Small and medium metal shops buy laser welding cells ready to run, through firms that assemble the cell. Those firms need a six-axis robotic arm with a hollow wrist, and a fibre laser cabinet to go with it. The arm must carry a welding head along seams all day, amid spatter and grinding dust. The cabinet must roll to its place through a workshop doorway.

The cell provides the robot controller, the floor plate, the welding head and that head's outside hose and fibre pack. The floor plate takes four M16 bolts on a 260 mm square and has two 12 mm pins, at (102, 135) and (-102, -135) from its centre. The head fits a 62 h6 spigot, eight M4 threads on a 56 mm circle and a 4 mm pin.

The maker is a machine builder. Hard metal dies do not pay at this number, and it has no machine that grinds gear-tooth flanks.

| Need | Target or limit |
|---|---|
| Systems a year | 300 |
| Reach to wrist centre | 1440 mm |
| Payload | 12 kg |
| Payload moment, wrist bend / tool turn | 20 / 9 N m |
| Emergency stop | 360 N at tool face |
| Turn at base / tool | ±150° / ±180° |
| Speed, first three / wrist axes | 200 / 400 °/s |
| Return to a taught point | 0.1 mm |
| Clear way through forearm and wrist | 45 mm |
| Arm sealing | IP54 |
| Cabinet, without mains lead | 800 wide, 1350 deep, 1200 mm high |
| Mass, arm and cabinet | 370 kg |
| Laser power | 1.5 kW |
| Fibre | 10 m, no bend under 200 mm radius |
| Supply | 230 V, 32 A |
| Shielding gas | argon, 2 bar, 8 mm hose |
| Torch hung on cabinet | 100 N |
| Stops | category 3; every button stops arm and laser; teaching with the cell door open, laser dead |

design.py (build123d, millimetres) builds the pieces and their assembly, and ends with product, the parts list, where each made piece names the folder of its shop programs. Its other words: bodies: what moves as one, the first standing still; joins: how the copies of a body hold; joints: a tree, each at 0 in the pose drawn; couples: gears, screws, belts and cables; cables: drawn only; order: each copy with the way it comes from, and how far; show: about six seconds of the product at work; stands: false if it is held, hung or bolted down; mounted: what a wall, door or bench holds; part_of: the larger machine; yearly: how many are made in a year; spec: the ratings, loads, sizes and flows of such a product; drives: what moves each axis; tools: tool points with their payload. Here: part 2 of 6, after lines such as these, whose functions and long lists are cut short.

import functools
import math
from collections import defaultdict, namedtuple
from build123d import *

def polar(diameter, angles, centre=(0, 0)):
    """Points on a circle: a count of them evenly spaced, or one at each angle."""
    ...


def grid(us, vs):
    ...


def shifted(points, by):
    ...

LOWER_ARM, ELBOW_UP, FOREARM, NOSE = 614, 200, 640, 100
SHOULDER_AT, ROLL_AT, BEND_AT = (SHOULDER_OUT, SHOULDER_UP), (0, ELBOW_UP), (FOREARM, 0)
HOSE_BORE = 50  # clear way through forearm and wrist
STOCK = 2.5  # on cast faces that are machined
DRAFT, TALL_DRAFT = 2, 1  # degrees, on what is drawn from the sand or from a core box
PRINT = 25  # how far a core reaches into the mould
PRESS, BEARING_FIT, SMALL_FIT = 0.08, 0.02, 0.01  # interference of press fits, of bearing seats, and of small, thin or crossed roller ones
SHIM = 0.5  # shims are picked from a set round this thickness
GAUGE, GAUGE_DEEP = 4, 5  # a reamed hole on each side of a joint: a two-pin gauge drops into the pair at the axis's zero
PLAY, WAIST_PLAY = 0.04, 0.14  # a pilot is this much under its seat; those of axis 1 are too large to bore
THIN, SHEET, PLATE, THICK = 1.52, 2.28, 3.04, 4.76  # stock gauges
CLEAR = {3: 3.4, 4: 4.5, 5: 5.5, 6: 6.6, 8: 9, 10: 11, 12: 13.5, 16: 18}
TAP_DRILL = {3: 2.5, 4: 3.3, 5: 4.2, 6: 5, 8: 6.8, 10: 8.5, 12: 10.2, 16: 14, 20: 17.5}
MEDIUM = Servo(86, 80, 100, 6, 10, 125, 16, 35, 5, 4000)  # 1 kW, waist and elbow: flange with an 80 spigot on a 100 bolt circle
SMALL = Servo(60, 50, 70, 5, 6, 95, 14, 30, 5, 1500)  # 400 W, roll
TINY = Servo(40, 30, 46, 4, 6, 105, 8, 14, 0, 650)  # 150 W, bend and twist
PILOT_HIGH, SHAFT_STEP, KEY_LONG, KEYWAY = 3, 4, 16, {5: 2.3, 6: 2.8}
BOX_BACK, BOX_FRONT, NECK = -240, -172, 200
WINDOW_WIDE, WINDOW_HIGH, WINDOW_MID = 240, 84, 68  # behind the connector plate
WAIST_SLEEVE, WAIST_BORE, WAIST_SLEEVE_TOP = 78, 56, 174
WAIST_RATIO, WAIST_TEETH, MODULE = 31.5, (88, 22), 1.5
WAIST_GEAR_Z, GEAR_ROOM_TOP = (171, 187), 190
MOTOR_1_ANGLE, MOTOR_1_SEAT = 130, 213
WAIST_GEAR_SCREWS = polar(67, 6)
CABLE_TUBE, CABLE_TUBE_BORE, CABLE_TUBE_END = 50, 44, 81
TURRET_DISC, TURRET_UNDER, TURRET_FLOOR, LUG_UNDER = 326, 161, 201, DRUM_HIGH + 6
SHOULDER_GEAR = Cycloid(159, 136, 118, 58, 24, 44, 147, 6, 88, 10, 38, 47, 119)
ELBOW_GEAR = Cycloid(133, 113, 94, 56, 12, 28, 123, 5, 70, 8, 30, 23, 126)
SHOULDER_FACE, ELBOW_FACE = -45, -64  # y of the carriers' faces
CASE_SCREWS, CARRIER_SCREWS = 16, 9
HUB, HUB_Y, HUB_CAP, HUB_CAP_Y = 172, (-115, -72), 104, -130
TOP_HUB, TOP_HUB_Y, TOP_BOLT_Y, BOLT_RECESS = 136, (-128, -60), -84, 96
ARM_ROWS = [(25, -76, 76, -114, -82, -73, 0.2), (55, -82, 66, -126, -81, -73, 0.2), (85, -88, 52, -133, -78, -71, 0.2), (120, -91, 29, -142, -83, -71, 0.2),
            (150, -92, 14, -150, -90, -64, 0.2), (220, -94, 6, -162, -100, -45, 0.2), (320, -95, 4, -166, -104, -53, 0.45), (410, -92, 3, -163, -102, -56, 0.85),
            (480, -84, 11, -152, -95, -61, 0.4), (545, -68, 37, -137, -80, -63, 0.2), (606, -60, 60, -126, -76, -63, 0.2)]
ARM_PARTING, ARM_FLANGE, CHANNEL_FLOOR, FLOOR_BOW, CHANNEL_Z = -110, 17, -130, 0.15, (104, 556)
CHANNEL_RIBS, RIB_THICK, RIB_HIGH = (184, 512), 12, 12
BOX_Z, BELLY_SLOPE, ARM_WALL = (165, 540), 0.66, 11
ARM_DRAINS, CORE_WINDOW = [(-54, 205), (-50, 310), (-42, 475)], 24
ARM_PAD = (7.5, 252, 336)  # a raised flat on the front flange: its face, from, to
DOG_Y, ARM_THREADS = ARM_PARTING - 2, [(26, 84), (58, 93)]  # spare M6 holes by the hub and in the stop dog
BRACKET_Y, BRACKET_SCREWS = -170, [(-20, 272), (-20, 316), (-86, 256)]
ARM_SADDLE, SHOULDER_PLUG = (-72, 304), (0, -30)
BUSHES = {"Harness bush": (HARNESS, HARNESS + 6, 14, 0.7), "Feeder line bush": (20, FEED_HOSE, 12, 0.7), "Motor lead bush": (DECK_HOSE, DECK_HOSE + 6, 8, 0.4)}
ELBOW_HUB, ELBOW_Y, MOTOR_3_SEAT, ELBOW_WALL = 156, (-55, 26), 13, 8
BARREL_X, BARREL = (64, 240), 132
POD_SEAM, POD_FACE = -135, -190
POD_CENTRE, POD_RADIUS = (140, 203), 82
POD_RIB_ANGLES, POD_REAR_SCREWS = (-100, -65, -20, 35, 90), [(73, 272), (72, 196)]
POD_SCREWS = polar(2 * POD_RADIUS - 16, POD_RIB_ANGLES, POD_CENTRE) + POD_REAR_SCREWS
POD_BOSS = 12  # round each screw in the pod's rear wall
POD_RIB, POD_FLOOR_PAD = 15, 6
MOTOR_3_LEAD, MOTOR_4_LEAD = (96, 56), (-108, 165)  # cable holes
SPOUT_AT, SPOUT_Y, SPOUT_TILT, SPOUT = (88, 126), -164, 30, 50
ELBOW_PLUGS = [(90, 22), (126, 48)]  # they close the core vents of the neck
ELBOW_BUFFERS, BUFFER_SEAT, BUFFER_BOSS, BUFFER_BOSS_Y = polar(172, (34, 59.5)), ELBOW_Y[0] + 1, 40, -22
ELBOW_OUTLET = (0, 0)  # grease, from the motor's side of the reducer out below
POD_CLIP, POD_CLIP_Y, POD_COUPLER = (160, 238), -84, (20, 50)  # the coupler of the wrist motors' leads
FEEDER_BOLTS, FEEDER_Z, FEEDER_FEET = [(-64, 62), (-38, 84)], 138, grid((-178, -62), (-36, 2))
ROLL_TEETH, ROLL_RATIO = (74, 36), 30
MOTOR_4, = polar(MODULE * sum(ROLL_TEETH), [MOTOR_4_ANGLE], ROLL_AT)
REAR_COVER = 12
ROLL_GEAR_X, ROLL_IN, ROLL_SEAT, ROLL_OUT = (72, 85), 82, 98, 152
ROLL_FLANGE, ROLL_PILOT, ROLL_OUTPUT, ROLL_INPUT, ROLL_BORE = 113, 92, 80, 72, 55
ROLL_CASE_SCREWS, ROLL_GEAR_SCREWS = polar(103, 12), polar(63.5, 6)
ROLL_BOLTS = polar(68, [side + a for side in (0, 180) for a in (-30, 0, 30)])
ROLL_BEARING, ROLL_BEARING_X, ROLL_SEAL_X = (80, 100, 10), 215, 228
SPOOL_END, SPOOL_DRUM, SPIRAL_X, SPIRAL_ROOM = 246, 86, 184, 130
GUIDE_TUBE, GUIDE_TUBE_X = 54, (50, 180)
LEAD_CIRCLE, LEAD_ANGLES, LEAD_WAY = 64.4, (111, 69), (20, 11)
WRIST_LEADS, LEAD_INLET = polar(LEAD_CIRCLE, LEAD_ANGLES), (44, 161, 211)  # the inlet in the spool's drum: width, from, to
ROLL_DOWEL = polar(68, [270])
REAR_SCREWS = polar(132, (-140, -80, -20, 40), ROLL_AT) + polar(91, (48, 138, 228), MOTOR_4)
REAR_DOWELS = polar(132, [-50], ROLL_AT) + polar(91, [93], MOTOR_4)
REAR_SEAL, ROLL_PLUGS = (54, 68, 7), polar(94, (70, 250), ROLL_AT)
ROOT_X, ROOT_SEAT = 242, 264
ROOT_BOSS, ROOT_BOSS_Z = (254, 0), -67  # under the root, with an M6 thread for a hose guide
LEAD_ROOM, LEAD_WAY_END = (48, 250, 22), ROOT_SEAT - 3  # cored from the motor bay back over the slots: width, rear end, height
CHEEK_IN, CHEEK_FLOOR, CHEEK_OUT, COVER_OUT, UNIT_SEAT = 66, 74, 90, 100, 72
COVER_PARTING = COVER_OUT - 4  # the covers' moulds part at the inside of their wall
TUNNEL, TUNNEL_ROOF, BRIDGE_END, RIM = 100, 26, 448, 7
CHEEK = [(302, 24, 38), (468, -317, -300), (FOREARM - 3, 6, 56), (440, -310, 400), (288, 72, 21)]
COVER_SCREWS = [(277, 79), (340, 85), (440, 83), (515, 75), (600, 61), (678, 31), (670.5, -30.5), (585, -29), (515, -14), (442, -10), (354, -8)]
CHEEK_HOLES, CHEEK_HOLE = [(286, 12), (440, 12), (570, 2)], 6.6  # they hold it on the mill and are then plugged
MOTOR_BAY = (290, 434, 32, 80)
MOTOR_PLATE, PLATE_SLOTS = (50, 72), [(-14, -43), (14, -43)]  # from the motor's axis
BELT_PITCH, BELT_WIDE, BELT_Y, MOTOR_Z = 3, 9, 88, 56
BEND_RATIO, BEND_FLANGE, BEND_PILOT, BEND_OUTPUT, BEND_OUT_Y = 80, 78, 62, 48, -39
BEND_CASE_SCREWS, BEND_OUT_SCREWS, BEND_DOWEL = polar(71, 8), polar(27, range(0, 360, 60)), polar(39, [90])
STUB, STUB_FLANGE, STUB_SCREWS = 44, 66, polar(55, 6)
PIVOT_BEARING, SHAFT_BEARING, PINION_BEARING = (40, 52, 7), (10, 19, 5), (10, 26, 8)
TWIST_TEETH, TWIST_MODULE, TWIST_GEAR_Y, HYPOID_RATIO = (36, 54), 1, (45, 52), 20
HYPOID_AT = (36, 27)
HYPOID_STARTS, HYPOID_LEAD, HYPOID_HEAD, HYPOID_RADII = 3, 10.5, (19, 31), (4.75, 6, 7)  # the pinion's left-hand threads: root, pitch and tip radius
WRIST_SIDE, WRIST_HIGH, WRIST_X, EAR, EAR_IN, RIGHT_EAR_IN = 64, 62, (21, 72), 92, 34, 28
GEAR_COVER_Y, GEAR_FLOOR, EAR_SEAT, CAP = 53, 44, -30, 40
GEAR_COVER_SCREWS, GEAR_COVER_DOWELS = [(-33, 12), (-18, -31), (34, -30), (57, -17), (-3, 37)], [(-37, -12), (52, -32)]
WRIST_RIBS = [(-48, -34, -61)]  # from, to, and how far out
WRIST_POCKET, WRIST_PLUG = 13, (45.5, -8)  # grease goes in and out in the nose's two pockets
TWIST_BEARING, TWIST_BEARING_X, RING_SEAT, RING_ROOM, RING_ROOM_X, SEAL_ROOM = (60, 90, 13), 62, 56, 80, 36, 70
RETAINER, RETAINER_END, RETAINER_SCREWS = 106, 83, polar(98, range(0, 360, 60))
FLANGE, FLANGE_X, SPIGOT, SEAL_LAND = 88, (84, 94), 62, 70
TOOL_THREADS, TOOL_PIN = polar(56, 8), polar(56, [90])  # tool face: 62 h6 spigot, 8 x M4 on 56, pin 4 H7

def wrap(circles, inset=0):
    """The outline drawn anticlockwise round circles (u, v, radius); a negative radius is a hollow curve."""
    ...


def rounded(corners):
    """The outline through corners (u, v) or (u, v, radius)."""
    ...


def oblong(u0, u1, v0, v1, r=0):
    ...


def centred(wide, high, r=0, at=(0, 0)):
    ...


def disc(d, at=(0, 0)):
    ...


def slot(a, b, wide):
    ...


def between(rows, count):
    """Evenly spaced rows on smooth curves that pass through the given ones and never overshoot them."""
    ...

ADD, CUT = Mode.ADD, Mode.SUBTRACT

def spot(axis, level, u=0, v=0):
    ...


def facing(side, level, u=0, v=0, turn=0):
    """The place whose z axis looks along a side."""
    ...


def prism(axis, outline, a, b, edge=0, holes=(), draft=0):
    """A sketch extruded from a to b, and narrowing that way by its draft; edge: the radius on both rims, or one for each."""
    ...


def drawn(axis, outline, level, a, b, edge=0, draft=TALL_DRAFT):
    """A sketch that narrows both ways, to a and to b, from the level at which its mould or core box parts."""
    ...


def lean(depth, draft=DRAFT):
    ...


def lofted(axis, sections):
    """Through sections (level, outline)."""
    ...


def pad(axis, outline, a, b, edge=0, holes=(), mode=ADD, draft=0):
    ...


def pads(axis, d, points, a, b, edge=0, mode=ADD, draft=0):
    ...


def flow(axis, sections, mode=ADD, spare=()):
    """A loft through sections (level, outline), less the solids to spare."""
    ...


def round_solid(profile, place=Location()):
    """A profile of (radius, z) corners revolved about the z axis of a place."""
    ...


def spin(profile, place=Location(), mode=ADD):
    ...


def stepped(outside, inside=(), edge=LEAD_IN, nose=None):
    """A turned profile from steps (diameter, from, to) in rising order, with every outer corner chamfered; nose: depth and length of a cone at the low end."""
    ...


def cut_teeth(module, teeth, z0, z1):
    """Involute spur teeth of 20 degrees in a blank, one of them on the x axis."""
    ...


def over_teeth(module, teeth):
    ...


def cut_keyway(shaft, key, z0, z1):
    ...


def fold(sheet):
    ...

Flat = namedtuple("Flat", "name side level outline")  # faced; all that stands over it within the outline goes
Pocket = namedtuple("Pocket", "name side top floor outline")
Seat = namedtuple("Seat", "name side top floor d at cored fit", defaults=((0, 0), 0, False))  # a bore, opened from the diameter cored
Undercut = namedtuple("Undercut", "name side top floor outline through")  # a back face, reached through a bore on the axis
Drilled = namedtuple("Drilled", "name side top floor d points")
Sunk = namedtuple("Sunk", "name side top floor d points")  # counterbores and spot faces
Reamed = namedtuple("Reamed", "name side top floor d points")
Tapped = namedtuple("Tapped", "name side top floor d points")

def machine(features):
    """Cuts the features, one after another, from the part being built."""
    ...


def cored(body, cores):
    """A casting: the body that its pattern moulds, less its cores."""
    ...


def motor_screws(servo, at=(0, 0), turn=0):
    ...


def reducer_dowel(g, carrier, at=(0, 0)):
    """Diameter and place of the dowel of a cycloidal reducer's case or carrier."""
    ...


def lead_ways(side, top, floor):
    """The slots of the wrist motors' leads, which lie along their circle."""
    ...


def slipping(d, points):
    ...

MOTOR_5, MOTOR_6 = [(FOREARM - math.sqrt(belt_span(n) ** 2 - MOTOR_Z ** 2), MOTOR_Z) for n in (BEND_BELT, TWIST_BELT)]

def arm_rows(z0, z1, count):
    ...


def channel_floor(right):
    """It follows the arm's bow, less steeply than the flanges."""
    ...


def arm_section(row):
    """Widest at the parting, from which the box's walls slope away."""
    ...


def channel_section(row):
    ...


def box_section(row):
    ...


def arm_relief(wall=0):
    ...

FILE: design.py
@functools.cache
def lower_arm_body():
    top, face = (0, LOWER_ARM), HUB_Y[1] + STOCK
    low, high = CHANNEL_Z
    ends = prism("Y", rounded([(-77, low, 20), (27, low, 20), (29, high, 18), (-52, high, 18), (-100, 420), (-100, 220)]), -180, ARM_PARTING, draft=DRAFT)
    ribs = [prism("Y", oblong(-140, 100, z - RIB_THICK / 2, z + RIB_THICK / 2), ARM_PARTING, channel_floor(right) - RIB_HIGH, (0, 3), draft=DRAFT)
            for z, _, _, right, *_ in between(ARM_ROWS, list(CHANNEL_RIBS))]
    with BuildPart() as arm:
        flow("Z", [arm_section(row) for row in between(ARM_ROWS, 25)])
        add(drawn("Y", disc(TOP_HUB, top), ARM_PARTING, TOP_HUB_Y[0], TOP_HUB_Y[1] + STOCK, (9, 0)))
        add((lofted("Z", [channel_section(row) for row in arm_rows(low - 5, high + 5, 12)]) & ends).cut(*ribs), mode=CUT)
        add(arm_relief(), mode=CUT)
        add(drawn("Y", disc(HUB), ARM_PARTING, HUB_Y[0], face, (4, 0)))
        pad("Y", disc(HUB_CAP), HUB_Y[0] + 4, HUB_CAP_Y, (0, 5), draft=DRAFT)
        add(drawn("Y", rounded([(22, 76, 3), (54, 56, 3), (80, 88, 3), (48, 114, 3)]), ARM_PARTING, DOG_Y, face))  # stop dog, across the parting
        add(drawn("Y", oblong(-6, ARM_PAD[0], *ARM_PAD[1:], 2), ARM_PARTING, -155, -104, 1))
        pads("Y", 21, BRACKET_SCREWS, ARM_PARTING, BRACKET_Y - STOCK, draft=1.5)
        for x, z in BRACKET_SCREWS[:2]:  # webs to the front flange
            pad("Y", oblong(x, x + 14, z - 10, z + 10), CHANNEL_FLOOR + 2, BRACKET_Y + 10, draft=DRAFT)
    return arm.part


@functools.cache
def lower_arm_cores():
    """The box's core has a print through each of three windows."""
    box = lofted("Z", [box_section(row) for row in arm_rows(BOX_Z[0] - 5, BOX_Z[1] + 5, 11)]) & prism("Y", oblong(-140, 100, *BOX_Z), CHANNEL_FLOOR, 0, draft=DRAFT)
    windows = [prism("Y", disc(CORE_WINDOW + 2, at), ARM_PARTING, max(row[5] for row in ARM_ROWS) + PRINT, draft=TALL_DRAFT) for at in ARM_DRAINS]
    hub = prism("Y", disc(HUB_CAP - 18), HUB_Y[0] + 13, HUB_CAP_Y + 9, (0, 4), draft=DRAFT).fuse(
        drawn("Y", disc(SHOULDER_GEAR.pilot - 2 * STOCK), HUB_Y[1] + STOCK, HUB_Y[0] + 12, HUB_Y[1] + PRINT))
    top = drawn("Y", disc(BOLT_RECESS - 4, (0, LOWER_ARM)), TOP_HUB_Y[0], TOP_HUB_Y[0] - PRINT, TOP_BOLT_Y - STOCK)
    return {"box_core": box.cut(arm_relief(ARM_WALL)).fuse(*windows), "hub_core": hub, "top_core": top}


@functools.cache
def lower_arm_casting():
    return cored(lower_arm_body(), lower_arm_cores())


HUB_BOLTS = polar(SHOULDER_GEAR.case_circle, CASE_SCREWS)
TOP_BOLTS = polar(ELBOW_GEAR.out_circle, CARRIER_SCREWS, (0, LOWER_ARM))
HUB_SEAT, HUB_BOLT_Y = SHOULDER_FACE - SHOULDER_GEAR.flange_to, HUB_Y[0] + 8
LOWER_ARM_FEATURES = [
    Pocket("hub face", "+Y", HUB_Y[1] + 5.5, HUB_Y[1], wrap([(0, 0, HUB / 2 + 2), (52, 86, 32)])),
    Seat("reducer face", "+Y", HUB_Y[1], HUB_SEAT, SHOULDER_GEAR.flange + 2, cored=SHOULDER_GEAR.pilot - 2 * STOCK),
    Seat("reducer pilot", "+Y", HUB_SEAT, HUB_Y[0] + 10, SHOULDER_GEAR.pilot, cored=HUB_CAP - 18, fit=True),
    Drilled("hub bolt holes", "+Y", HUB_SEAT, HUB_Y[0] - 2, CLEAR[SHOULDER_GEAR.case_screw], HUB_BOLTS),
    Reamed("case dowel hole", "+Y", HUB_SEAT, HUB_SEAT - 9, *slipping(*reducer_dowel(SHOULDER_GEAR, False))),
    Flat("top hub face", "+Y", TOP_HUB_Y[1], centred(300, 200, at=(0, LOWER_ARM))),
    Seat("reducer clearance", "+Y", TOP_HUB_Y[1], TOP_HUB_Y[1] - 1, ELBOW_GEAR.pilot + 4, (0, LOWER_ARM)),
    Seat("carrier pilot", "+Y", TOP_HUB_Y[1] - 1, ELBOW_FACE, ELBOW_GEAR.carrier, (0, LOWER_ARM), fit=True),
    Reamed("carrier dowel hole", "+Y", ELBOW_FACE, ELBOW_FACE - 8, *reducer_dowel(ELBOW_GEAR, True, (0, LOWER_ARM))),
    Drilled("carrier bolt holes", "+Y", ELBOW_FACE, TOP_BOLT_Y - 4, CLEAR[ELBOW_GEAR.out_screw], TOP_BOLTS),
    Drilled("grease way", "+Y", ELBOW_FACE, TOP_BOLT_Y + 12, 5, [(0, LOWER_ARM)]),
    Sunk("hub counterbores", "-Y", HUB_Y[0] - 16, HUB_BOLT_Y, 12.5, HUB_BOLTS),
    Sunk("grease plug seat", "-Y", HUB_CAP_Y, HUB_CAP_Y + 1, 18, [SHOULDER_PLUG]),
    Tapped("grease hole", "-Y", HUB_CAP_Y + 1, HUB_CAP_Y + 12, 10, [SHOULDER_PLUG]),
    Seat("bolt recess", "-Y", TOP_HUB_Y[0] - 6, TOP_BOLT_Y - 2 * STOCK, BOLT_RECESS, (0, LOWER_ARM), cored=BOLT_RECESS - 4),
    Seat("bolt face", "-Y", TOP_BOLT_Y - 2 * STOCK, TOP_BOLT_Y, BOLT_RECESS, (0, LOWER_ARM)),
    Tapped("grease hole", "-Y", TOP_BOLT_Y, TOP_BOLT_Y + 11, 10, [(0, LOWER_ARM)]),
    Sunk("bracket seats", "-Y", BRACKET_Y - 1, BRACKET_Y, 22, BRACKET_SCREWS),
    Tapped("bracket threads", "-Y", BRACKET_Y, BRACKET_Y + 16, 6, BRACKET_SCREWS),
    Tapped("spare thread", "-Y", -132, -120, 6, ARM_THREADS[:1]),
    Tapped("dog thread", "-Y", DOG_Y, DOG_Y + 12, 6, ARM_THREADS[1:]),
]


LOWER_ARM_JIG = [Drilled("drain holes", "-Y", CHANNEL_FLOOR - 2, ARM_PARTING + 5, 8.5, ARM_DRAINS)]
LOWER_ARM_LAST = [Tapped("top hub thread", "+X", TOP_HUB / 2, TOP_HUB / 2 - 9, 6, [(ARM_PARTING, LOWER_ARM)]),
                  Reamed("shoulder gauge hole", "+X", HUB / 2, HUB / 2 - GAUGE_DEEP, GAUGE, [(HUB_Y[0] + 9, 0)]),
                  Reamed("elbow gauge hole", "-X", -TOP_HUB / 2, GAUGE_DEEP - TOP_HUB / 2, GAUGE, [(TOP_HUB_Y[1] - 12, LOWER_ARM)])]


def make_lower_arm():
    with BuildPart() as arm:
        add(lower_arm_casting())
        machine(LOWER_ARM_JIG + LOWER_ARM_FEATURES + LOWER_ARM_LAST)
    return arm.part


# ======== Elbow housing; its origin lies on axis 3

NECK_OUTLINE = [(0, 0, ELBOW_HUB / 2), (210, 149, 24), (200, 200, 20), (116, 190, 20), (72, 116, -24), (-44, 66, 32)]
GEAR_ROOM = [(*ROLL_AT, 59), (*MOTOR_4, 39)]
# y, centre, radius: outside, the pod fills out toward the parting below and in front
POD_ROWS = [(POD_SEAM - STOCK, *POD_CENTRE, POD_RADIUS), (-100, 145, 203, 84), (-60, 154, 198, 81), (-20, 162, 190, 75), (0, 165, 186, 72)]
POD_ROOM_ROWS = [(POD_SEAM - STOCK, *POD_CENTRE, POD_RADIUS - ELBOW_WALL), (-100, 145, 203, 76), (-60, 154, 198, 73), (-30, 158, 194, 66)]
ELBOW_SEAT = ELBOW_FACE + ELBOW_GEAR.flange_to


def pod(x, z, radius, back, corner=14):
    """The pod's outline: round in front, square behind."""
    return wrap([(x, z, radius), (back + corner, z + radius - corner - 1, corner), (back + corner, z - radius + corner + 4, corner)])


def barrel():
    return round_solid([(0, BARREL_X[0] - 6), (73, BARREL_X[0] - 6), (73, 196, 120), (BARREL / 2, BARREL_X[1] + 4), (0, BARREL_X[1] + 4)], facing("+X", 0, *ROLL_AT))


def gear_boss():
    return prism("X", wrap(GEAR_ROOM, -13), BARREL_X[0] - 6, ROLL_SEAT + 12, (0, 8)) & prism("Z", oblong(0, ROLL_SEAT + 12, -160, 120), 120, 330, draft=TALL_DRAFT)


@functools.cache
def elbow_body():
    """It parts on the plane of axis 4."""
    back, front = BARREL_X[0] - 2 * STOCK, BARREL_X[1] + STOCK + 1
    with BuildPart() as elbow:
        flow("Y", [(y, pod(x, z, r, back - 2)) for y, x, z, r in POD_ROWS])
        add([barrel(), gear_boss()])
        add(drawn("Y", oblong(back, front, 90, 330), 0, POD_SEAM - 10, 90), mode=Mode.INTERSECT)
        add(drawn("Y", wrap(NECK_OUTLINE, -0.5), 0, *ELBOW_Y, 13))
        pad("Y", slot((76, -6), (195, 119), 26), 0, ELBOW_Y[0] - 3, (0, 10), draft=TALL_DRAFT)  # rib along the front edge
        pads("Y", 22, ELBOW_PLUGS, ELBOW_Y[0] + 4, ELBOW_Y[0] - 5, draft=DRAFT)
        pad("Y", wrap([(40, 50, 12), (62, 2, 12), (*ELBOW_PLUGS[1], 16)]), ELBOW_Y[0] + 13, ELBOW_Y[0] - 2.5, (0, 2), draft=DRAFT)  # web from the hub to the plugs
        pad("Z", disc(20, ELBOW_OUTLET), 10 - ELBOW_HUB / 2, -ELBOW_HUB / 2 - 2)  # boss of the grease outlet
        pad("Y", disc(ELBOW_GEAR.pilot - 2 * STOCK), ELBOW_Y[0] - 5, ELBOW_FACE + ELBOW_GEAR.length, mode=CUT, draft=DRAFT)
        for y in (-20, 20):
            pad("Y", disc(ELBOW_GEAR.sleeve + 9), y, 0, mode=CUT, draft=DRAFT)
        pad("Y", centred(MEDIUM.square, MEDIUM.square, 12), ELBOW_Y[1] + 1, MOTOR_3_SEAT + STOCK, mode=CUT, draft=DRAFT)
    return elbow.part


@functools.cache
def elbow_cores():
    """Those of the hollows: the barrel with its cable chamber and the neck; the gear room; the pod."""
    back, wall, bore, seam = BARREL_X[0] - 2 * STOCK, ELBOW_WALL, ROLL_PILOT / 2 - STOCK, POD_SEAM - STOCK
    rear, fore, gears = ROLL_SEAT + 22, ROLL_BEARING_X - 7, ROLL_SEAT - STOCK
    chamber = round_solid([(0, gears), (bore, gears), (bore, rear), (SPIRAL_ROOM / 2, rear + 1.5, 4), (SPIRAL_ROOM / 2, fore - 1.5, 4), (bore, fore),
                           (bore, BARREL_X[1] + PRINT), (0, BARREL_X[1] + PRINT + 8)], facing("+X", 0, *ROLL_AT))
    neck = drawn("Y", rounded([(84, -6, 8), (222, 138, 12), (136, 170, 12), (116, 88, 20), (42, 72, 7)]), 0, ELBOW_Y[0] + wall, ELBOW_Y[1] - wall, 5)
    main = chamber.fuse(neck.cut(prism("Y", slot(*ELBOW_BUFFERS, BUFFER_BOSS), ELBOW_Y[0], BUFFER_BOSS_Y, (0, 4), draft=DRAFT)))
    gear_room = prism("X", wrap(GEAR_ROOM, -1), back - PRINT, gears, draft=TALL_DRAFT)
    # A ledge in the pod's upper corner feeds the roll reducer's seat as that freezes
    ledge = prism("Y", rounded([(back, 228), (206, 228, 8), (206, 194), (260, 194), (260, 300), (back, 300)]), 0, POD_CLIP_Y + 8, draft=TALL_DRAFT)
    bosses = [prism("Y", disc(POD_BOSS, at), seam - 1, POD_SEAM + 18, (0, 3), draft=DRAFT) for at in POD_REAR_SCREWS] + [prism("Y", disc(17, POD_CLIP), -54, POD_CLIP_Y - STOCK, draft=DRAFT)]
    ribs = [lofted("Y", [(y, disc(POD_RIB + 2 * lean(y - seam, TALL_DRAFT), *polar(2 * r, [angle], (x, z)))) for y, x, z, r in POD_ROOM_ROWS]) for angle in POD_RIB_ANGLES]
    room = lofted("Y", [(y, pod(x, z, r, BARREL_X[0] + wall - 1 + lean(y - POD_ROOM_ROWS[1][0]), 8)) for y, x, z, r in POD_ROOM_ROWS])
    room = room.cut(ledge, *bosses, *ribs, barrel(), gear_boss(), prism("Y", wrap(NECK_OUTLINE), 0, ELBOW_Y[0] - POD_FLOOR_PAD, draft=TALL_DRAFT)).fuse(
        prism("Y", oblong(131, 207, 171, 229, 12), -90, -30, draft=DRAFT) - chamber,  # from the pod into the cable chamber
        prism("Y", pod(*POD_CENTRE, POD_RADIUS - 17, BARREL_X[0] + 17, 8), seam, seam - PRINT, draft=DRAFT))
    return {"main_core": main, "gear_core": gear_room, "pod_core": room}


@functools.cache
def elbow_casting():
    return cored(elbow_body(), elbow_cores())


ELBOW_CASE_BOLTS = polar(ELBOW_GEAR.case_circle, CASE_SCREWS)

ELBOW_FEATURES = [
    Flat("pod seam", "-Y", POD_SEAM, oblong(-20, 300, 40, 370)),
    Tapped("pod threads", "-Y", POD_SEAM, POD_SEAM + 10, 4, POD_SCREWS),
    Seat("reducer face", "-Y", ELBOW_Y[0] - 3, ELBOW_SEAT, ELBOW_GEAR.flange + 2, cored=ELBOW_GEAR.pilot - 2 * STOCK),
    Seat("reducer pilot", "-Y", ELBOW_SEAT, ELBOW_FACE + ELBOW_GEAR.length + 2, ELBOW_GEAR.pilot, cored=ELBOW_GEAR.sleeve + 8, fit=True),
    Tapped("reducer threads", "-Y", ELBOW_SEAT, ELBOW_SEAT + 12, ELBOW_GEAR.case_screw, ELBOW_CASE_BOLTS),
    Reamed("case dowel hole", "-Y", ELBOW_SEAT, ELBOW_SEAT + 8, *reducer_dowel(ELBOW_GEAR, False)),
    Sunk("clip seat", "-Y", POD_CLIP_Y - 1, POD_CLIP_Y, 20, [POD_CLIP]),
    Tapped("clip thread", "-Y", POD_CLIP_Y, POD_CLIP_Y + 9, 5, [POD_CLIP]),
    Sunk("plug seats", "-Y", ELBOW_Y[0] - 5, ELBOW_Y[0] - 4, 17, ELBOW_PLUGS),
    Tapped("plug threads", "-Y", ELBOW_Y[0] - 4, ELBOW_Y[0] + 11, 10, ELBOW_PLUGS),
    Sunk("buffer seats", "-Y", ELBOW_Y[0] - 3, BUFFER_SEAT, 32, ELBOW_BUFFERS),
    Tapped("buffer threads", "-Y", BUFFER_SEAT, BUFFER_BOSS_Y + 7, 20, ELBOW_BUFFERS),
    Pocket("motor face", "+Y", ELBOW_Y[1], MOTOR_3_SEAT, centred(MEDIUM.square + 6, MEDIUM.square + 6, 12)),
    Seat("motor pilot", "+Y", MOTOR_3_SEAT, MOTOR_3_SEAT - 4, MEDIUM.pilot, cored=ELBOW_GEAR.sleeve + 8, fit=True),
    Tapped("motor threads", "+Y", MOTOR_3_SEAT, MOTOR_3_SEAT - 12, MEDIUM.screw, motor_screws(MEDIUM)),
    Pocket("bracket face", "+Y", ELBOW_Y[1], ELBOW_Y[1] - 6, oblong(-100, -18, 44, 150, 12)),
    Tapped("bracket threads", "+Y", ELBOW_Y[1] - 6, ELBOW_Y[1] - 24, 8, FEEDER_BOLTS),
    Drilled("cable hole", "+Y", ELBOW_Y[1], ELBOW_Y[1] - ELBOW_WALL - 2, BUSHES["Motor lead bush"][1], [MOTOR_3_LEAD]),
    Pocket("rear face", "-X", BARREL_X[0] - 3, BARREL_X[0], oblong(-150, 90, 115, 322, 14)),
    Seat("reducer face", "-X", ROLL_SEAT - STOCK, ROLL_SEAT, ROLL_FLANGE + 2, ROLL_AT, ROLL_PILOT - 2 * STOCK),
    Seat("reducer pilot", "-X", ROLL_SEAT, ROLL_SEAT + 24, ROLL_PILOT, ROLL_AT, ROLL_PILOT - 2 * STOCK, True),
    Tapped("reducer threads", "-X", ROLL_SEAT, ROLL_SEAT + 9, 4, shifted(ROLL_CASE_SCREWS, ROLL_AT)),
    Tapped("rear cover threads", "-X", BARREL_X[0], BARREL_X[0] + 12, 5, REAR_SCREWS),
    Reamed("rear cover dowel holes", "-X", BARREL_X[0], BARREL_X[0] + 8, 5, REAR_DOWELS),
    Drilled("cable hole", "-X", BARREL_X[0], BARREL_X[0] + 11, BUSHES["Motor lead bush"][1], [MOTOR_4_LEAD]),
    Flat("front face", "+X", BARREL_X[1], centred(290, 290, at=ROLL_AT)),
    Seat("spool clearance", "+X", BARREL_X[1], ROLL_BEARING_X - 12, 95, ROLL_AT, ROLL_PILOT - 2 * STOCK),
    Seat("bearing seat", "+X", BARREL_X[1], ROLL_BEARING_X, ROLL_BEARING[1] - BEARING_FIT, ROLL_AT, 95, True),
]


ELBOW_JIG = [Drilled("core vents", "-Y", ELBOW_Y[0] - 5, ELBOW_Y[1] + 1, TAP_DRILL[10], ELBOW_PLUGS)]  # the left wall's pair also holds it on the mill
ELBOW_OUTLET_Z = -ELBOW_HUB / 2 - 2
ELBOW_LAST = [
    Tapped("vent plug threads", "+Y", ELBOW_Y[1], ELBOW_Y[1] - ELBOW_WALL - 4, 10, ELBOW_PLUGS),
    Drilled("grease way", "-Z", ELBOW_OUTLET_Z, -ELBOW_GEAR.sleeve / 2, TAP_DRILL[10], [ELBOW_OUTLET]),
    Tapped("grease outlet", "-Z", ELBOW_OUTLET_Z, ELBOW_OUTLET_Z + 12, 10, [ELBOW_OUTLET]),
    Reamed("elbow gauge hole", "-X", -ELBOW_HUB / 2, GAUGE_DEEP - ELBOW_HUB / 2, GAUGE, [(ELBOW_SEAT + 12, -10)]),
    Reamed("roll gauge hole", "+Y", BARREL / 2 + 2, BARREL / 2 + 2 - GAUGE_DEEP, GAUGE, [(BARREL_X[1] - 10, ELBOW_UP)]),
]


def make_elbow_housing():
    with BuildPart() as elbow:
        add(elbow_casting())
        machine(ELBOW_JIG + ELBOW_FEATURES + ELBOW_LAST)
    return elbow.part


# y, centre, radius, back
POD_COVER_ROWS = [(POD_SEAM - 4, 140, 203, 80, 65), (-160, 141, 200, 72, 75), (-180, 142, 197, 62, 87), (POD_FACE, 142, 196, 51, 98)]
POD_SCREW_Y = POD_SEAM - 8


def spout_place():
    return Location(spot("Y", SPOUT_Y, *SPOUT_AT), (0, SPOUT_TILT, 0))


@functools.cache
def pod_cover_casting():
    with BuildPart() as cover:
        pad("Y", pod(*POD_CENTRE, POD_RADIUS, BARREL_X[0] - 1), POD_SEAM + STOCK, POD_SEAM - 7, (0, 2), draft=DRAFT)
        flow("Y", [(y, pod(x, z, r, back)) for y, x, z, r, back in POD_COVER_ROWS])
        spin([(0, -6), (SPOUT / 2, -6, 2), (SPOUT / 2 - 1, 56), (0, 56)], spout_place())
        flow("Y", [(y + 5 + 3 * (k == 0), pod(x, z, r - 6 - 6 * (k == 0), back + 6 + 6 * (k == 0), 9)) for k, (y, x, z, r, back) in enumerate(POD_COVER_ROWS)], CUT,
             [prism("Y", disc(20, p), POD_FACE, POD_SEAM + 9) for p in POD_SCREWS])
        spin(stepped([(BUSHES["Harness bush"][1], -8, 62)], edge=0), spout_place(), CUT)
    return cover.part


POD_COVER_FEATURES = [
    Flat("seam", "+Y", POD_SEAM, oblong(-20, 300, 30, 370)),
    Drilled("screw holes", "+Y", POD_SEAM, POD_SCREW_Y - 2, CLEAR[4], POD_SCREWS),
    Sunk("screw seats", "-Y", POD_SEAM - 46, POD_SCREW_Y, 12, POD_SCREWS),
]


def make_pod_cover():
    with BuildPart() as cover:
        add(pod_cover_casting())
        machine(POD_COVER_FEATURES)
    return cover.part


REAR_COVER_X = BARREL_X[0] - REAR_COVER
REAR_COVER_OUTLINE = wrap(GEAR_ROOM, -13)
MOTOR_4_SCREWS = motor_screws(SMALL, MOTOR_4)
REAR_COVER_FEATURES = [
    Seat("tube clearance", "-X", REAR_COVER_X, BARREL_X[0] + 0.5, GUIDE_TUBE + 4, ROLL_AT),
    Seat("seal seat", "-X", REAR_COVER_X, REAR_COVER_X + REAR_SEAL[2], REAR_SEAL[1], ROLL_AT, GUIDE_TUBE + 4, True),
    Seat("motor pilot", "-X", REAR_COVER_X, BARREL_X[0] + 0.5, SMALL.pilot, MOTOR_4, fit=True),
    Tapped("motor threads", "-X", REAR_COVER_X, BARREL_X[0] + 1, SMALL.screw, MOTOR_4_SCREWS),
    Tapped("grease holes", "-X", REAR_COVER_X, BARREL_X[0] + 2, 10, ROLL_PLUGS),
    Drilled("screw holes", "-X", REAR_COVER_X, BARREL_X[0] + 1, CLEAR[5], REAR_SCREWS),
    Sunk("counterbores", "-X", REAR_COVER_X, REAR_COVER_X + 5.5, 9.5, REAR_SCREWS),
    Reamed("dowel holes", "-X", REAR_COVER_X, BARREL_X[0] + 0.5, *slipping(5, REAR_DOWELS)),
]


def make_rear_cover():
    with BuildPart() as cover:
        pad("X", REAR_COVER_OUTLINE, REAR_COVER_X, BARREL_X[0])
        machine(REAR_COVER_FEATURES)
    return cover.part


# ======== Forearm; its origin lies on axis 4, over the elbow

# x, half width, bottom, top, corner radius: from the round root to the bridge
ROOT_ROWS = [(ROOT_X - STOCK - 2, 64, -64, 64, 63), (262, 70, -60, 72, 56), (295, 80, -36, 84, 34), (335, 85, -11, 87, 12)]


def plate_slots(motor):
    return shifted(PLATE_SLOTS, motor)


def root_section(x, half, low, high, r):
    """Crowned at the parting."""
    rise = lean(half, 1.5)
    return x, rounded([(-half, low + rise, r), (0, low), (half, low + rise, r), (half, high - rise, r), (0, high), (-half, high - rise, r)])


@functools.cache
def forearm_body():
    """It parts on its middle plane."""
    out, floor = CHEEK_OUT + STOCK, CHEEK_FLOOR + 1.5
    root = lofted("X", [root_section(*row) for row in between(ROOT_ROWS, 6)])
    with BuildPart() as arm:
        add(drawn("Y", wrap(CHEEK, -lean(CHEEK_OUT, TALL_DRAFT)), 0, -out, out))
        add(root & drawn("Y", oblong(ROOT_X - STOCK - 1, 400, -120, 120), 0, -out, out))
        pad("Z", disc(18, ROOT_BOSS), ROOT_BOSS_Z + 14, ROOT_BOSS_Z, (0, 2))
        for side in (-1, 1):  # belt rooms under the covers
            pad("Y", wrap(CHEEK, RIM), side * out, side * floor, (0, 2), mode=CUT, draft=DRAFT)
            pads("Y", 12.5, COVER_SCREWS, side * CHEEK_FLOOR, side * out, draft=DRAFT)
    return arm.part


@functools.cache
def forearm_cores():
    """One core makes fork, tunnel and hose bore; the other the motor bay and the room of its leads. Both part on the middle plane."""
    (x0, x1, z0, z1), (wide, rear, high), floor, end = MOTOR_BAY, LEAD_ROOM, CHEEK_FLOOR + 1.5, FOREARM + 55 + PRINT
    gap = prism("Z", slot((BRIDGE_END + CHEEK_IN, 0), (end + CHEEK_IN, 0), 2 * CHEEK_IN), -100, 120) & drawn("Y", oblong(400, end, -76, 112, 10), 0, -80, 80)
    tunnel = drawn("Y", oblong(ROOT_SEAT + STOCK, 560, -75, TUNNEL_ROOF), 0, -TUNNEL / 2, TUNNEL / 2, 12)
    bore = round_solid([(0, ROOT_X - PRINT - 6), (HOSE_BORE / 2 - STOCK, ROOT_X - PRINT - 4), (HOSE_BORE / 2 - STOCK, ROOT_SEAT + 6), (0, ROOT_SEAT + 6)], facing("+X", 0))
    bay = drawn("Y", oblong(x0 - 1, x1 + 1, z0, z1 - 1, 10), 0, -floor, floor).fuse(
        drawn("Y", oblong(rear, x0 + 20, z0 - 0.5, z0 + high, 6), 0, -wide / 2, wide / 2, 3),
        *[prism("Y", oblong(x0 + 12, x1 - 8, z0 + 6, z1 - 12, 8), side * floor, side * (CHEEK_OUT + PRINT), draft=DRAFT) for side in (-1, 1)])
    return {"fork_core": gap.fuse(tunnel, bore), "bay_core": bay}


@functools.cache
def forearm_casting():
    return cored(forearm_body(), forearm_cores())


def cheek_features(side, motor):
    s = -1 if side == "-Y" else 1
    return [Flat("cover face", side, s * CHEEK_OUT, oblong(180, 780, -130, 180)),
            Tapped("cover threads", side, s * CHEEK_OUT, s * (CHEEK_OUT - 9), 4, COVER_SCREWS),
            Pocket("motor plate face", side, s * (CHEEK_FLOOR + 2), s * CHEEK_FLOOR, oblong(motor[0] - 29, motor[0] + 29, 1, 78, 5)),
            Tapped("motor plate threads", side, s * CHEEK_FLOOR, s * (CHEEK_FLOOR - 10), 4, plate_slots(motor))]


FOREARM_FEATURES = [
    *cheek_features("-Y", MOTOR_5),
    Seat("reducer face", "-Y", -CHEEK_OUT, -UNIT_SEAT, BEND_FLANGE + 1, BEND_AT),
    Seat("reducer pilot", "-Y", -UNIT_SEAT, -CHEEK_IN + 1, BEND_PILOT, BEND_AT, fit=True),
    Tapped("reducer threads", "-Y", -UNIT_SEAT, -CHEEK_IN + 1.5, 4, shifted(BEND_CASE_SCREWS, BEND_AT)),
    *cheek_features("+Y", MOTOR_6),
    Seat("stub axle face", "+Y", CHEEK_FLOOR + 2, UNIT_SEAT, STUB_FLANGE + 2, BEND_AT),
    Seat("stub axle pilot", "+Y", UNIT_SEAT, CHEEK_IN - 1, STUB, BEND_AT, fit=True),
    Tapped("stub axle threads", "+Y", UNIT_SEAT, CHEEK_IN - 1.5, 4, shifted(STUB_SCREWS, BEND_AT)),
    Flat("root face", "-X", ROOT_X, centred(290, 290)),
    Seat("hose bore", "-X", ROOT_X, ROOT_SEAT + 4, HOSE_BORE, cored=HOSE_BORE - 2 * STOCK),
    Seat("spool pilot", "-X", ROOT_X, SPOOL_END, ROLL_BEARING[0], cored=HOSE_BORE, fit=True),
    Drilled("bolt holes", "-X", SPOOL_END, ROOT_SEAT + 4, CLEAR[5], ROLL_BOLTS),
    *lead_ways("-X", SPOOL_END, LEAD_WAY_END),
    Reamed("dowel hole", "-X", SPOOL_END, SPOOL_END + 8.5, *slipping(5, ROLL_DOWEL)),
    Undercut("bolt face", "-X", ROOT_SEAT, ROOT_SEAT + 6, centred(85, HOSE_BORE - 1, 23), HOSE_BORE),  # it stays under the tunnel's roof
]
FOREARM_JIG = [Drilled("clamping holes", side, s * (CHEEK_FLOOR + 2), s * (TUNNEL / 2 - 6), CHEEK_HOLE, CHEEK_HOLES) for side, s in (("-Y", -1), ("+Y", 1))]
FOREARM_LAST = [Tapped("boss thread", "-Z", ROOT_BOSS_Z, ROOT_BOSS_Z + 10, 6, [ROOT_BOSS]),
                Reamed("roll gauge hole", "+Y", BARREL / 2 + 1, BARREL / 2 + 1 - GAUGE_DEEP, GAUGE, [(ROOT_X + 8, 0)]),
                Reamed("bend gauge hole", "+Z", CHEEK[2][1] + CHEEK[2][2] + 2, CHEEK[2][1] + CHEEK[2][2] - GAUGE_DEEP, GAUGE, [(CHEEK[2][0], -CHEEK_IN - 4.5)])]


def make_forearm():
    with BuildPart() as arm:
        add(forearm_casting())
        machine(FOREARM_JIG + FOREARM_FEATURES + FOREARM_LAST)
    return arm.part


@functools.cache
def cover_casting(s):
    """A side cover, on the left for s = 1 and on the right for s = -1."""
    with BuildPart() as cover:
        pad("Y", wrap(CHEEK), s * COVER_PARTING, s * COVER_OUT, (0, 3.5), draft=DRAFT)
        pad("Y", wrap(CHEEK), s * COVER_PARTING, s * (CHEEK_OUT - STOCK), draft=DRAFT)
        pad("Y", wrap(CHEEK, RIM), s * (CHEEK_OUT - STOCK), s * COVER_PARTING, (0, 2), mode=CUT, draft=DRAFT)
        pads("Y", 11.5, COVER_SCREWS, s * COVER_PARTING, s * (CHEEK_OUT - STOCK), draft=DRAFT)
    return cover.part


def cover_features(s):
    outer, inner = ("+Y", "-Y")[::s]
    return [Flat("seam", inner, s * CHEEK_OUT, oblong(180, 780, -130, 180)),
            Drilled("screw holes", inner, s * CHEEK_OUT, s * (COVER_OUT - 3.5), CLEAR[4], COVER_SCREWS),
            Sunk("screw seats", outer, s * COVER_OUT, s * (COVER_OUT - 4.5), 8, COVER_SCREWS)]


def side_cover(s):
    with BuildPart() as cover:
        add(cover_casting(s))
        machine(cover_features(s))
    return cover.part


def make_right_cover():
    return side_cover(-1)


def make_left_cover():
    return side_cover(1)


# ======== Wrist; its origin lies where axes 5 and 6 cross

EAR_OUTLINE = [(0, 0, EAR / 2), (54, -34, 14), (54, 46, 15), (34, 42, 19)]
GEAR_COVER_OUTLINE = wrap([(0, 0, EAR / 2 - 1), (56, -30, 15), (57, 44, 14), (34, 41, 19)])
TWIST_ROOM = wrap([(0, 0, CAP / 2 + 1.5), (*HYPOID_AT, TWIST_MODULE * TWIST_TEETH[1] / 2 + 2)])


@functools.cache
def wrist_body():
    """It parts on its middle plane."""
    left, back, front = GEAR_COVER_Y + STOCK, WRIST_X[0] - 1.5, WRIST_X[1] + STOCK + 1
    section = rounded([(-WRIST_SIDE, -WRIST_HIGH - 1, 45), (left, -WRIST_HIGH - 1, 41), (left, WRIST_HIGH + 2, 16), (-WRIST_SIDE, WRIST_HIGH + 2, 45)])
    with BuildPart() as wrist:
        pad("X", section, back - 1, front + 1, (7, 0))
        add(prism("X", section, back - 1, back + 9) & prism("Y", centred(200, 200), -RIGHT_EAR_IN, EAR_IN))  # square against the core between the ears
        add(drawn("Y", oblong(back, front, -WRIST_HIGH, WRIST_HIGH + 1.5), 0, -WRIST_SIDE - 1, left + 1), mode=Mode.INTERSECT)
        pad("Y", wrap(EAR_OUTLINE[:1] + [(50, -26, 14), (50, 26, 14)]), -RIGHT_EAR_IN, -WRIST_SIDE + 0.5, (0, 3), draft=TALL_DRAFT)
        pad("Y", wrap(EAR_OUTLINE), EAR_IN, left, draft=TALL_DRAFT)
        pad("Y", oblong(34, 60, 40, 80, 5), -WRIST_SIDE - 1, -48, (0, 4), mode=CUT, draft=DRAFT)  # scallop and rib on the right side
        for z0, z1, y in WRIST_RIBS:
            pad("Y", oblong(46, front - 0.5, z0, z1, 3), -30, y, (0, 2), draft=DRAFT)
    return wrist.part


@functools.cache
def wrist_cores():
    """One core makes the gap between the ears and the stepped bore; a small one makes each lightening pocket in the nose."""
    x0, x1, mouth, seal, ring = *WRIST_X, HOSE_BORE / 2 + 1, SEAL_ROOM / 2 - STOCK, RING_ROOM / 2 - STOCK
    bore = round_solid([(0, x0 - 5), (mouth, x0 - 5), (mouth, x0 + 7 + STOCK), (seal, x0 + 8 + STOCK), (seal, RING_ROOM_X + STOCK), (ring, RING_ROOM_X + STOCK + 1),
                        (ring, x1 + PRINT), (0, x1 + PRINT + 8)], facing("+X", 0))
    gap = drawn("Y", oblong(-EAR / 2 - PRINT, x0, -WRIST_HIGH - 8, WRIST_HIGH + 8), 0, -RIGHT_EAR_IN, EAR_IN)
    pockets = {}
    for name, z in (("upper_core", 1), ("lower_core", -1)):
        pocket = prism("Z", oblong(34, 57, -24, 8, 6), z * (WRIST_HIGH + 2), z * (WRIST_HIGH - WRIST_POCKET), (0, 3), draft=DRAFT)
        plan = rounded([(32, -28), (59, -28), (60, 0), (59.5, 12), (31.5, 12), (31, 0)])
        seat = prism("Z", plan, z * (WRIST_HIGH - 4), z * (WRIST_HIGH + PRINT), draft=DRAFT) & drawn("Y", centred(200, 2 * WRIST_HIGH + 40), 0, -40, 20, draft=DRAFT)
        pockets[name] = pocket.fuse(seat.cut(wrist_body()))
    return {"main_core": gap.fuse(bore), **pockets}


@functools.cache
def wrist_casting():
    return cored(wrist_body(), wrist_cores())


WRIST_SEAL = (GUIDE_TUBE, 64, 5)
PINION_BEARING_Y, TAIL_END = GEAR_FLOOR - PINION_BEARING[2], GEAR_COVER_Y + PINION_BEARING[2]
WRIST_FEATURES = [
    Flat("nose", "+X", WRIST_X[1], centred(290, 290)),
    Seat("ring gear room", "+X", WRIST_X[1], RING_ROOM_X, RING_ROOM, cored=SEAL_ROOM - 2 * STOCK),
    Seat("seal room", "+X", RING_ROOM_X, WRIST_X[0] + 7, SEAL_ROOM, cored=HOSE_BORE + 2),
    Seat("bearing seat", "+X", WRIST_X[1], TWIST_BEARING_X, TWIST_BEARING[1] - SMALL_FIT, cored=RING_ROOM, fit=True),
    Seat("tube clearance", "+X", WRIST_X[0] + 7, WRIST_X[0] - 1, GUIDE_TUBE + 3, cored=HOSE_BORE + 2),
    Seat("seal seat", "+X", WRIST_X[0] + 7, WRIST_X[0] + 2, WRIST_SEAL[1], cored=GUIDE_TUBE + 3, fit=True),
    Tapped("retainer threads", "+X", WRIST_X[1], WRIST_X[1] - 7, 3, RETAINER_SCREWS),
    Flat("gear cover face", "+Y", GEAR_COVER_Y, centred(290, 290)),
    Pocket("spur gear room", "+Y", GEAR_COVER_Y, GEAR_FLOOR, TWIST_ROOM),
    Seat("cap seat", "+Y", GEAR_FLOOR, EAR_IN - 1, CAP, fit=True),
    Sunk("pinion way", "+Y", GEAR_FLOOR, HYPOID_HEAD[0] - 6, 2 * HYPOID_RADII[2] + 1, [HYPOID_AT]),
    Sunk("bearing relief", "+Y", GEAR_FLOOR, PINION_BEARING_Y - 1, PINION_BEARING[1] - 5, [HYPOID_AT]),
    Seat("pinion bearing seat", "+Y", GEAR_FLOOR, PINION_BEARING_Y, PINION_BEARING[1] - SMALL_FIT, HYPOID_AT, 0, True),
    Drilled("grease way", "+Y", GEAR_FLOOR, RING_ROOM / 2 - 4, 5, [(44, 5)]),
    Seat("screw face", "+Y", -RIGHT_EAR_IN, EAR_SEAT, 37),
    Reamed("gear cover dowel holes", "+Y", GEAR_COVER_Y, GEAR_COVER_Y - 6, 4, GEAR_COVER_DOWELS),
    Tapped("gear cover threads", "+Y", GEAR_COVER_Y, GEAR_COVER_Y - 9, 4, GEAR_COVER_SCREWS),
    Seat("reducer clearance", "-Y", -WRIST_SIDE, BEND_OUT_Y - 2, BEND_PILOT + 3),
    Seat("reducer pilot", "-Y", BEND_OUT_Y - 2, BEND_OUT_Y, BEND_OUTPUT, fit=True),
    Drilled("reducer screw holes", "-Y", BEND_OUT_Y, EAR_SEAT + 1, CLEAR[5], BEND_OUT_SCREWS),
    Reamed("reducer dowel hole", "-Y", BEND_OUT_Y, BEND_OUT_Y + 6, 4, BEND_DOWEL),
]
WRIST_LAST = [*[Tapped("grease hole", side, z * (WRIST_HIGH - WRIST_POCKET), z * (RING_ROOM / 2 - 4), 10, [WRIST_PLUG]) for side, z in (("+Z", 1), ("-Z", -1))],
              Reamed("bend gauge hole", "+Z", EAR / 2, EAR / 2 - GAUGE_DEEP, GAUGE, [(0, 9 - WRIST_SIDE)])]


def make_wrist_body():
    with BuildPart() as wrist:
        add(wrist_casting())
        machine(WRIST_FEATURES + WRIST_LAST)
    return wrist.part


GEAR_COVER_FEATURES = [
    Seat("bearing shoulder", "+Y", WRIST_SIDE, GEAR_COVER_Y - 0.5, PIVOT_BEARING[1] - 4),
    Seat("pivot bearing seat", "+Y", WRIST_SIDE, WRIST_SIDE - PIVOT_BEARING[2], PIVOT_BEARING[1] - BEARING_FIT, cored=PIVOT_BEARING[1] - 4, fit=True),
    Drilled("screw holes", "+Y", WRIST_SIDE, GEAR_COVER_Y - 1, CLEAR[4], GEAR_COVER_SCREWS),
    Sunk("counterbores", "+Y", WRIST_SIDE, WRIST_SIDE - 6.5, 8, GEAR_COVER_SCREWS),
    Reamed("dowel holes", "+Y", WRIST_SIDE, GEAR_COVER_Y - 0.5, *slipping(4, GEAR_COVER_DOWELS)),
    Seat("tail bearing seat", "-Y", GEAR_COVER_Y, TAIL_END + SHIM, PINION_BEARING[1], HYPOID_AT, 0, True),  # H7: the ring slides, so that the shim can preload it
]


def make_gear_cover():
    with BuildPart() as cover:
        pad("Y", GEAR_COVER_OUTLINE, GEAR_COVER_Y, WRIST_SIDE)
        machine(GEAR_COVER_FEATURES)
    return cover.part


# ======== Turned pieces: steps (diameter, from, to) outside and inside. Their z is the level along the joint's axis in its link.

Turned = namedtuple("Turned", "outside inside features nose", defaults=((), (), None))  # nose: the cone that leads a shaft into its lip seal


def turn(piece):
    spin(stepped(piece.outside, piece.inside, nose=piece.nose))
    machine(piece.features)


CABLE_TUBE_STEPS = Turned([(CABLE_TUBE - PLAY, CABLE_TUBE_END, GEAR_ROOM_TOP - 1), (CABLE_TUBE + PRESS, GEAR_ROOM_TOP - 1, TURRET_FLOOR),
                           (CABLE_TUBE + 6, TURRET_FLOOR, TURRET_FLOOR + 5)],
                          [(CABLE_TUBE_BORE, CABLE_TUBE_END, TURRET_FLOOR + 5)], nose=(2, 5))


def make_cable_tube():
    with BuildPart() as tube:
        turn(CABLE_TUBE_STEPS)
    return tube.part


CENTRE_GEAR = Turned([(over_teeth(MODULE, WAIST_TEETH[0]), *WAIST_GEAR_Z)],
                     [(WAIST_SLEEVE, WAIST_GEAR_Z[0], WAIST_SLEEVE_TOP), (WAIST_BORE - 2, WAIST_SLEEVE_TOP, WAIST_GEAR_Z[1])],
                     [Drilled("screw holes", "+Z", WAIST_GEAR_Z[1], WAIST_SLEEVE_TOP - 1, CLEAR[5], WAIST_GEAR_SCREWS),
                      Sunk("counterbores", "+Z", WAIST_GEAR_Z[1], WAIST_GEAR_Z[1] - 5, 9.5, WAIST_GEAR_SCREWS)])


def make_centre_gear():
    with BuildPart() as gear:
        turn(CENTRE_GEAR)
        cut_teeth(MODULE, WAIST_TEETH[0], *WAIST_GEAR_Z)
    return gear.part


# The motor pinions count z from the motor's flange.
WAIST_PINION_TEETH = (MOTOR_1_SEAT - WAIST_GEAR_Z[1] - 1, MOTOR_1_SEAT - WAIST_GEAR_Z[0])
WAIST_PINION = Turned([(27, SHAFT_STEP, WAIST_PINION_TEETH[0]), (over_teeth(MODULE, WAIST_TEETH[1]), *WAIST_PINION_TEETH)],
                      [(MEDIUM.shaft, SHAFT_STEP, MEDIUM.reach + 0.5), (22, MEDIUM.reach + 0.5, WAIST_PINION_TEETH[1])])
ROLL_PINION_TEETH = (ROLL_GEAR_X[0] - REAR_COVER_X, ROLL_GEAR_X[1] - REAR_COVER_X)
ROLL_PINION = Turned([(26, SHAFT_STEP, ROLL_PINION_TEETH[0]), (over_teeth(MODULE, ROLL_TEETH[1]), *ROLL_PINION_TEETH)],
                     [(SMALL.shaft, SHAFT_STEP, SMALL.reach + 0.5), (22, SMALL.reach + 0.5, ROLL_PINION_TEETH[1])])


def motor_pinion(blank, servo, teeth, span):
    with BuildPart() as pinion:
        turn(blank)
        cut_teeth(MODULE, teeth, *span)
        cut_keyway(servo.shaft, servo.key, 0, span[1])
    return pinion.part


def make_waist_pinion():
    return motor_pinion(WAIST_PINION, MEDIUM, WAIST_TEETH[1], WAIST_PINION_TEETH)


def make_roll_pinion():
    return motor_pinion(ROLL_PINION, SMALL, ROLL_TEETH[1], ROLL_PINION_TEETH)


ROLL_GEAR = Turned([(over_teeth(MODULE, ROLL_TEETH[0]), *ROLL_GEAR_X)], [(ROLL_BORE + 1, ROLL_GEAR_X[0], ROLL_IN), (ROLL_INPUT, ROLL_IN, ROLL_GEAR_X[1])],
                   [Drilled("screw holes", "-Z", ROLL_GEAR_X[0], ROLL_IN + 1, CLEAR[3], ROLL_GEAR_SCREWS)])


def make_roll_gear():
    with BuildPart() as gear:
        turn(ROLL_GEAR)
        cut_teeth(MODULE, ROLL_TEETH[0], *ROLL_GEAR_X)
    return gear.part


SPOOL_MIDDLE = (ROLL_OUT + SPOOL_END) / 2
SPOOL = Turned([(SPOOL_DRUM + 6, ROLL_OUT - 3, ROLL_OUT + 8), (SPOOL_DRUM, ROLL_OUT + 8, ROLL_BEARING_X),
                (ROLL_BEARING[0] + BEARING_FIT, ROLL_BEARING_X, ROLL_SEAL_X - 2), (ROLL_BEARING[0] - PLAY, ROLL_SEAL_X - 2, SPOOL_END)],
               [(ROLL_OUTPUT, ROLL_OUT - 3, ROLL_OUT), (GUIDE_TUBE, ROLL_OUT, GUIDE_TUBE_X[1]), (HOSE_BORE, GUIDE_TUBE_X[1], SPOOL_END)],
               [Drilled("bolt holes", "+Z", SPOOL_END, SPOOL_MIDDLE - 1, CLEAR[5], ROLL_BOLTS),
                *lead_ways("+Z", SPOOL_END, LEAD_INLET[2] - 1), Drilled("plug ways", "+Z", SPOOL_END, SPIRAL_X + 6, LEAD_WAY[1] - 0.5, WRIST_LEADS),
                Reamed("dowel hole", "+Z", SPOOL_END, SPOOL_END - 8, 5, ROLL_DOWEL),
                Drilled("bolt holes", "-Z", ROLL_OUT, SPOOL_MIDDLE + 1, CLEAR[5], ROLL_BOLTS), Reamed("dowel hole", "-Z", ROLL_OUT, ROLL_OUT + 8, 5, ROLL_DOWEL),
                Pocket("cable inlet", "+Y", SPOOL_DRUM / 2, GUIDE_TUBE / 2 + 3, oblong(-LEAD_INLET[0] / 2, LEAD_INLET[0] / 2, *LEAD_INLET[1:], 5))])


def make_roll_spool():
    with BuildPart() as spool:
        turn(SPOOL)
    return spool.part


GUIDE_TUBE_STEPS = Turned([(GUIDE_TUBE, GUIDE_TUBE_X[0], ROLL_OUT), (GUIDE_TUBE + PRESS, ROLL_OUT, GUIDE_TUBE_X[1])], [(HOSE_BORE, *GUIDE_TUBE_X)],
                          nose=(1.5, 4))


def make_guide_tube():
    with BuildPart() as tube:
        turn(GUIDE_TUBE_STEPS)
    return tube.part


STUB_END, PULLEY_Y = UNIT_SEAT + 5, UNIT_SEAT + 5
# A lip seal in the axle's nose keeps the wrist's grease from the shaft bearings and the belt; the shaft enters it over a fitting sleeve
STUB_NOSE, SHAFT_SEAL = GEAR_COVER_Y + 0.5, (12, SHAFT_BEARING[1], 5)
STUB_BEARINGS = (STUB_NOSE + SHAFT_SEAL[2] + 0.5, STUB_END - SHAFT_BEARING[2])
# The pivot bearing slides on the axle against a wave spring, so that the bend reducer alone locates the wrist; the shaft bearings' outer rings lie in H7 seats.
WAVE_SPRING = (PIVOT_BEARING[0] + 0.2, STUB, 1)
STUB_AXLE = Turned([(PIVOT_BEARING[0] - SMALL_FIT, STUB_NOSE, WRIST_SIDE + WAVE_SPRING[2]),
                    (STUB - PLAY, WRIST_SIDE + WAVE_SPRING[2], UNIT_SEAT), (STUB_FLANGE, UNIT_SEAT, STUB_END)],
                   [(SHAFT_BEARING[1], STUB_NOSE, STUB_BEARINGS[0] + SHAFT_BEARING[2]),
                    (16.5, STUB_BEARINGS[0] + SHAFT_BEARING[2], STUB_BEARINGS[1]), (SHAFT_BEARING[1], STUB_BEARINGS[1], STUB_END)],
                   [Drilled("screw holes", "+Z", STUB_END, UNIT_SEAT - 1, CLEAR[4], STUB_SCREWS)])


def make_stub_axle():
    with BuildPart() as axle:
        turn(STUB_AXLE)
    return axle.part

SHAFT_FLAT = TINY.shaft / 2 - 1  # the flat that drives a pulley
TWIST_SHAFT = Turned([(over_teeth(TWIST_MODULE, TWIST_TEETH[0]), TWIST_GEAR_Y[0], TWIST_GEAR_Y[1] + 0.5), (SHAFT_SEAL[0], TWIST_GEAR_Y[1] + 0.5, STUB_BEARINGS[0]),
                      (SHAFT_BEARING[0] + SMALL_FIT / 2, STUB_BEARINGS[0], STUB_END - 0.5), (TINY.shaft - 0.02, STUB_END - 0.5, BELT_Y - 0.3)], (),
                     [Tapped("end thread", "+Z", BELT_Y - 0.3, BELT_Y - 8, 3, [(0, 0)]), Pocket("flat", "+Z", BELT_Y, PULLEY_Y + 1, oblong(SHAFT_FLAT, 14, -9, 9, 3.5))])


def make_twist_shaft():
    with BuildPart() as shaft:
        turn(TWIST_SHAFT)
        cut_teeth(TWIST_MODULE, TWIST_TEETH[0], TWIST_GEAR_Y[0], TWIST_GEAR_Y[1] + 0.5)
    return shaft.part


TWIST_WHEEL = Turned([(14, GEAR_FLOOR, TWIST_GEAR_Y[0]), (over_teeth(TWIST_MODULE, TWIST_TEETH[1]), *TWIST_GEAR_Y), (14, TWIST_GEAR_Y[1], GEAR_COVER_Y)],
                     [(PINION_BEARING[0] - 0.04, GEAR_FLOOR, GEAR_COVER_Y)])


def make_twist_wheel():
    with BuildPart() as wheel:
        turn(TWIST_WHEEL)
        cut_teeth(TWIST_MODULE, TWIST_TEETH[1], *TWIST_GEAR_Y)
    return wheel.part


BEARING_FRONT, RING_X = TWIST_BEARING_X + TWIST_BEARING[2], 46
FLANGE_SEAL = (SEAL_LAND, 82, 5)
TOOL_FLANGE = Turned([(GUIDE_TUBE, WRIST_X[0], RING_X), (RING_SEAT + PRESS, RING_X, TWIST_BEARING_X - SHIM),
                      (TWIST_BEARING[0] + SMALL_FIT, TWIST_BEARING_X - SHIM, BEARING_FRONT),
                      (SEAL_LAND, BEARING_FRONT, FLANGE_X[0]), (FLANGE, *FLANGE_X), (SPIGOT, FLANGE_X[1], NOSE)], [(HOSE_BORE, WRIST_X[0], NOSE)],
                     [Tapped("tool threads", "+Z", NOSE, NOSE - 9, 4, TOOL_THREADS), Reamed("pin hole", "+Z", NOSE, NOSE - 6, 4, TOOL_PIN)], nose=(1.5, 4))


def make_tool_flange():
    with BuildPart() as flange:
        turn(TOOL_FLANGE)
    return flange.part


RETAINER_RING = Turned([(RETAINER, WRIST_X[1] + 0.2, RETAINER_END)],
                       [(TWIST_BEARING[1] + PLAY, WRIST_X[1] + 0.2, BEARING_FRONT), (FLANGE_SEAL[1], BEARING_FRONT, RETAINER_END - 2),
                        (SEAL_LAND + 4, RETAINER_END - 2, RETAINER_END)],
                       [Drilled("screw holes", "+Z", RETAINER_END, WRIST_X[1] - 1, CLEAR[3], RETAINER_SCREWS),
                        Sunk("counterbores", "+Z", RETAINER_END, RETAINER_END - 3.5, 6, RETAINER_SCREWS),
                        Reamed("twist gauge hole", "+Z", RETAINER_END, RETAINER_END - GAUGE_DEEP, GAUGE, polar(98, [90]))])  # its partner is the tool's pin hole


def make_bearing_retainer():
    with BuildPart() as ring:
        turn(RETAINER_RING)
    return ring.part


# ======== Sheet pieces of the arm

def flat_on(axis, level):
    """Where a panel lies: its outline in the axis's own pair of coordinates, its thickness toward +X, -Y or +Z."""
    return facing({"X": "+X", "Y": "-Y", "Z": "+Z"}[axis], level)


def sheet_piece(sheet):
    with BuildPart() as piece:
        fold(sheet)
    return piece.part


PLATE_X = BOX_BACK - THICK
# Heavy-duty bulkhead housings, sizes 24B and 10B: place, length between the fixing holes, length of the cut-out, and their contacts (diameter, columns, rows)
Housing = namedtuple("Housing", "at pitch cutout contacts")
SOCKETS = {"Socket": Housing((-50, WINDOW_MID + 21), 130, 112, ((4, (-44, -29, -14), (-9, 0, 9)), (1.6, (0, 4, 15, 19, 30, 34), (-9, -3, 3, 9)))),
           "Encoder socket": Housing((76, WINDOW_MID + 21), 83, 65, ((1.6, range(-18, 19, 6), range(-10, 11, 4)),))}
HOUSING_WIDE, HOUSING_ROWS, HOUSING_CUTOUT = 43, 32, 35
# The back-up cell and its board come out on a hatch of their own, while the plate and the harness stay in place
HATCH, HATCH_OPENING, HATCH_AT, HATCH_X = (172, 43), (148, 33), (34, WINDOW_MID - 23), PLATE_X - THICK
HATCH_SCREWS = shifted(grid((-80, 80), [0]), HATCH_AT)
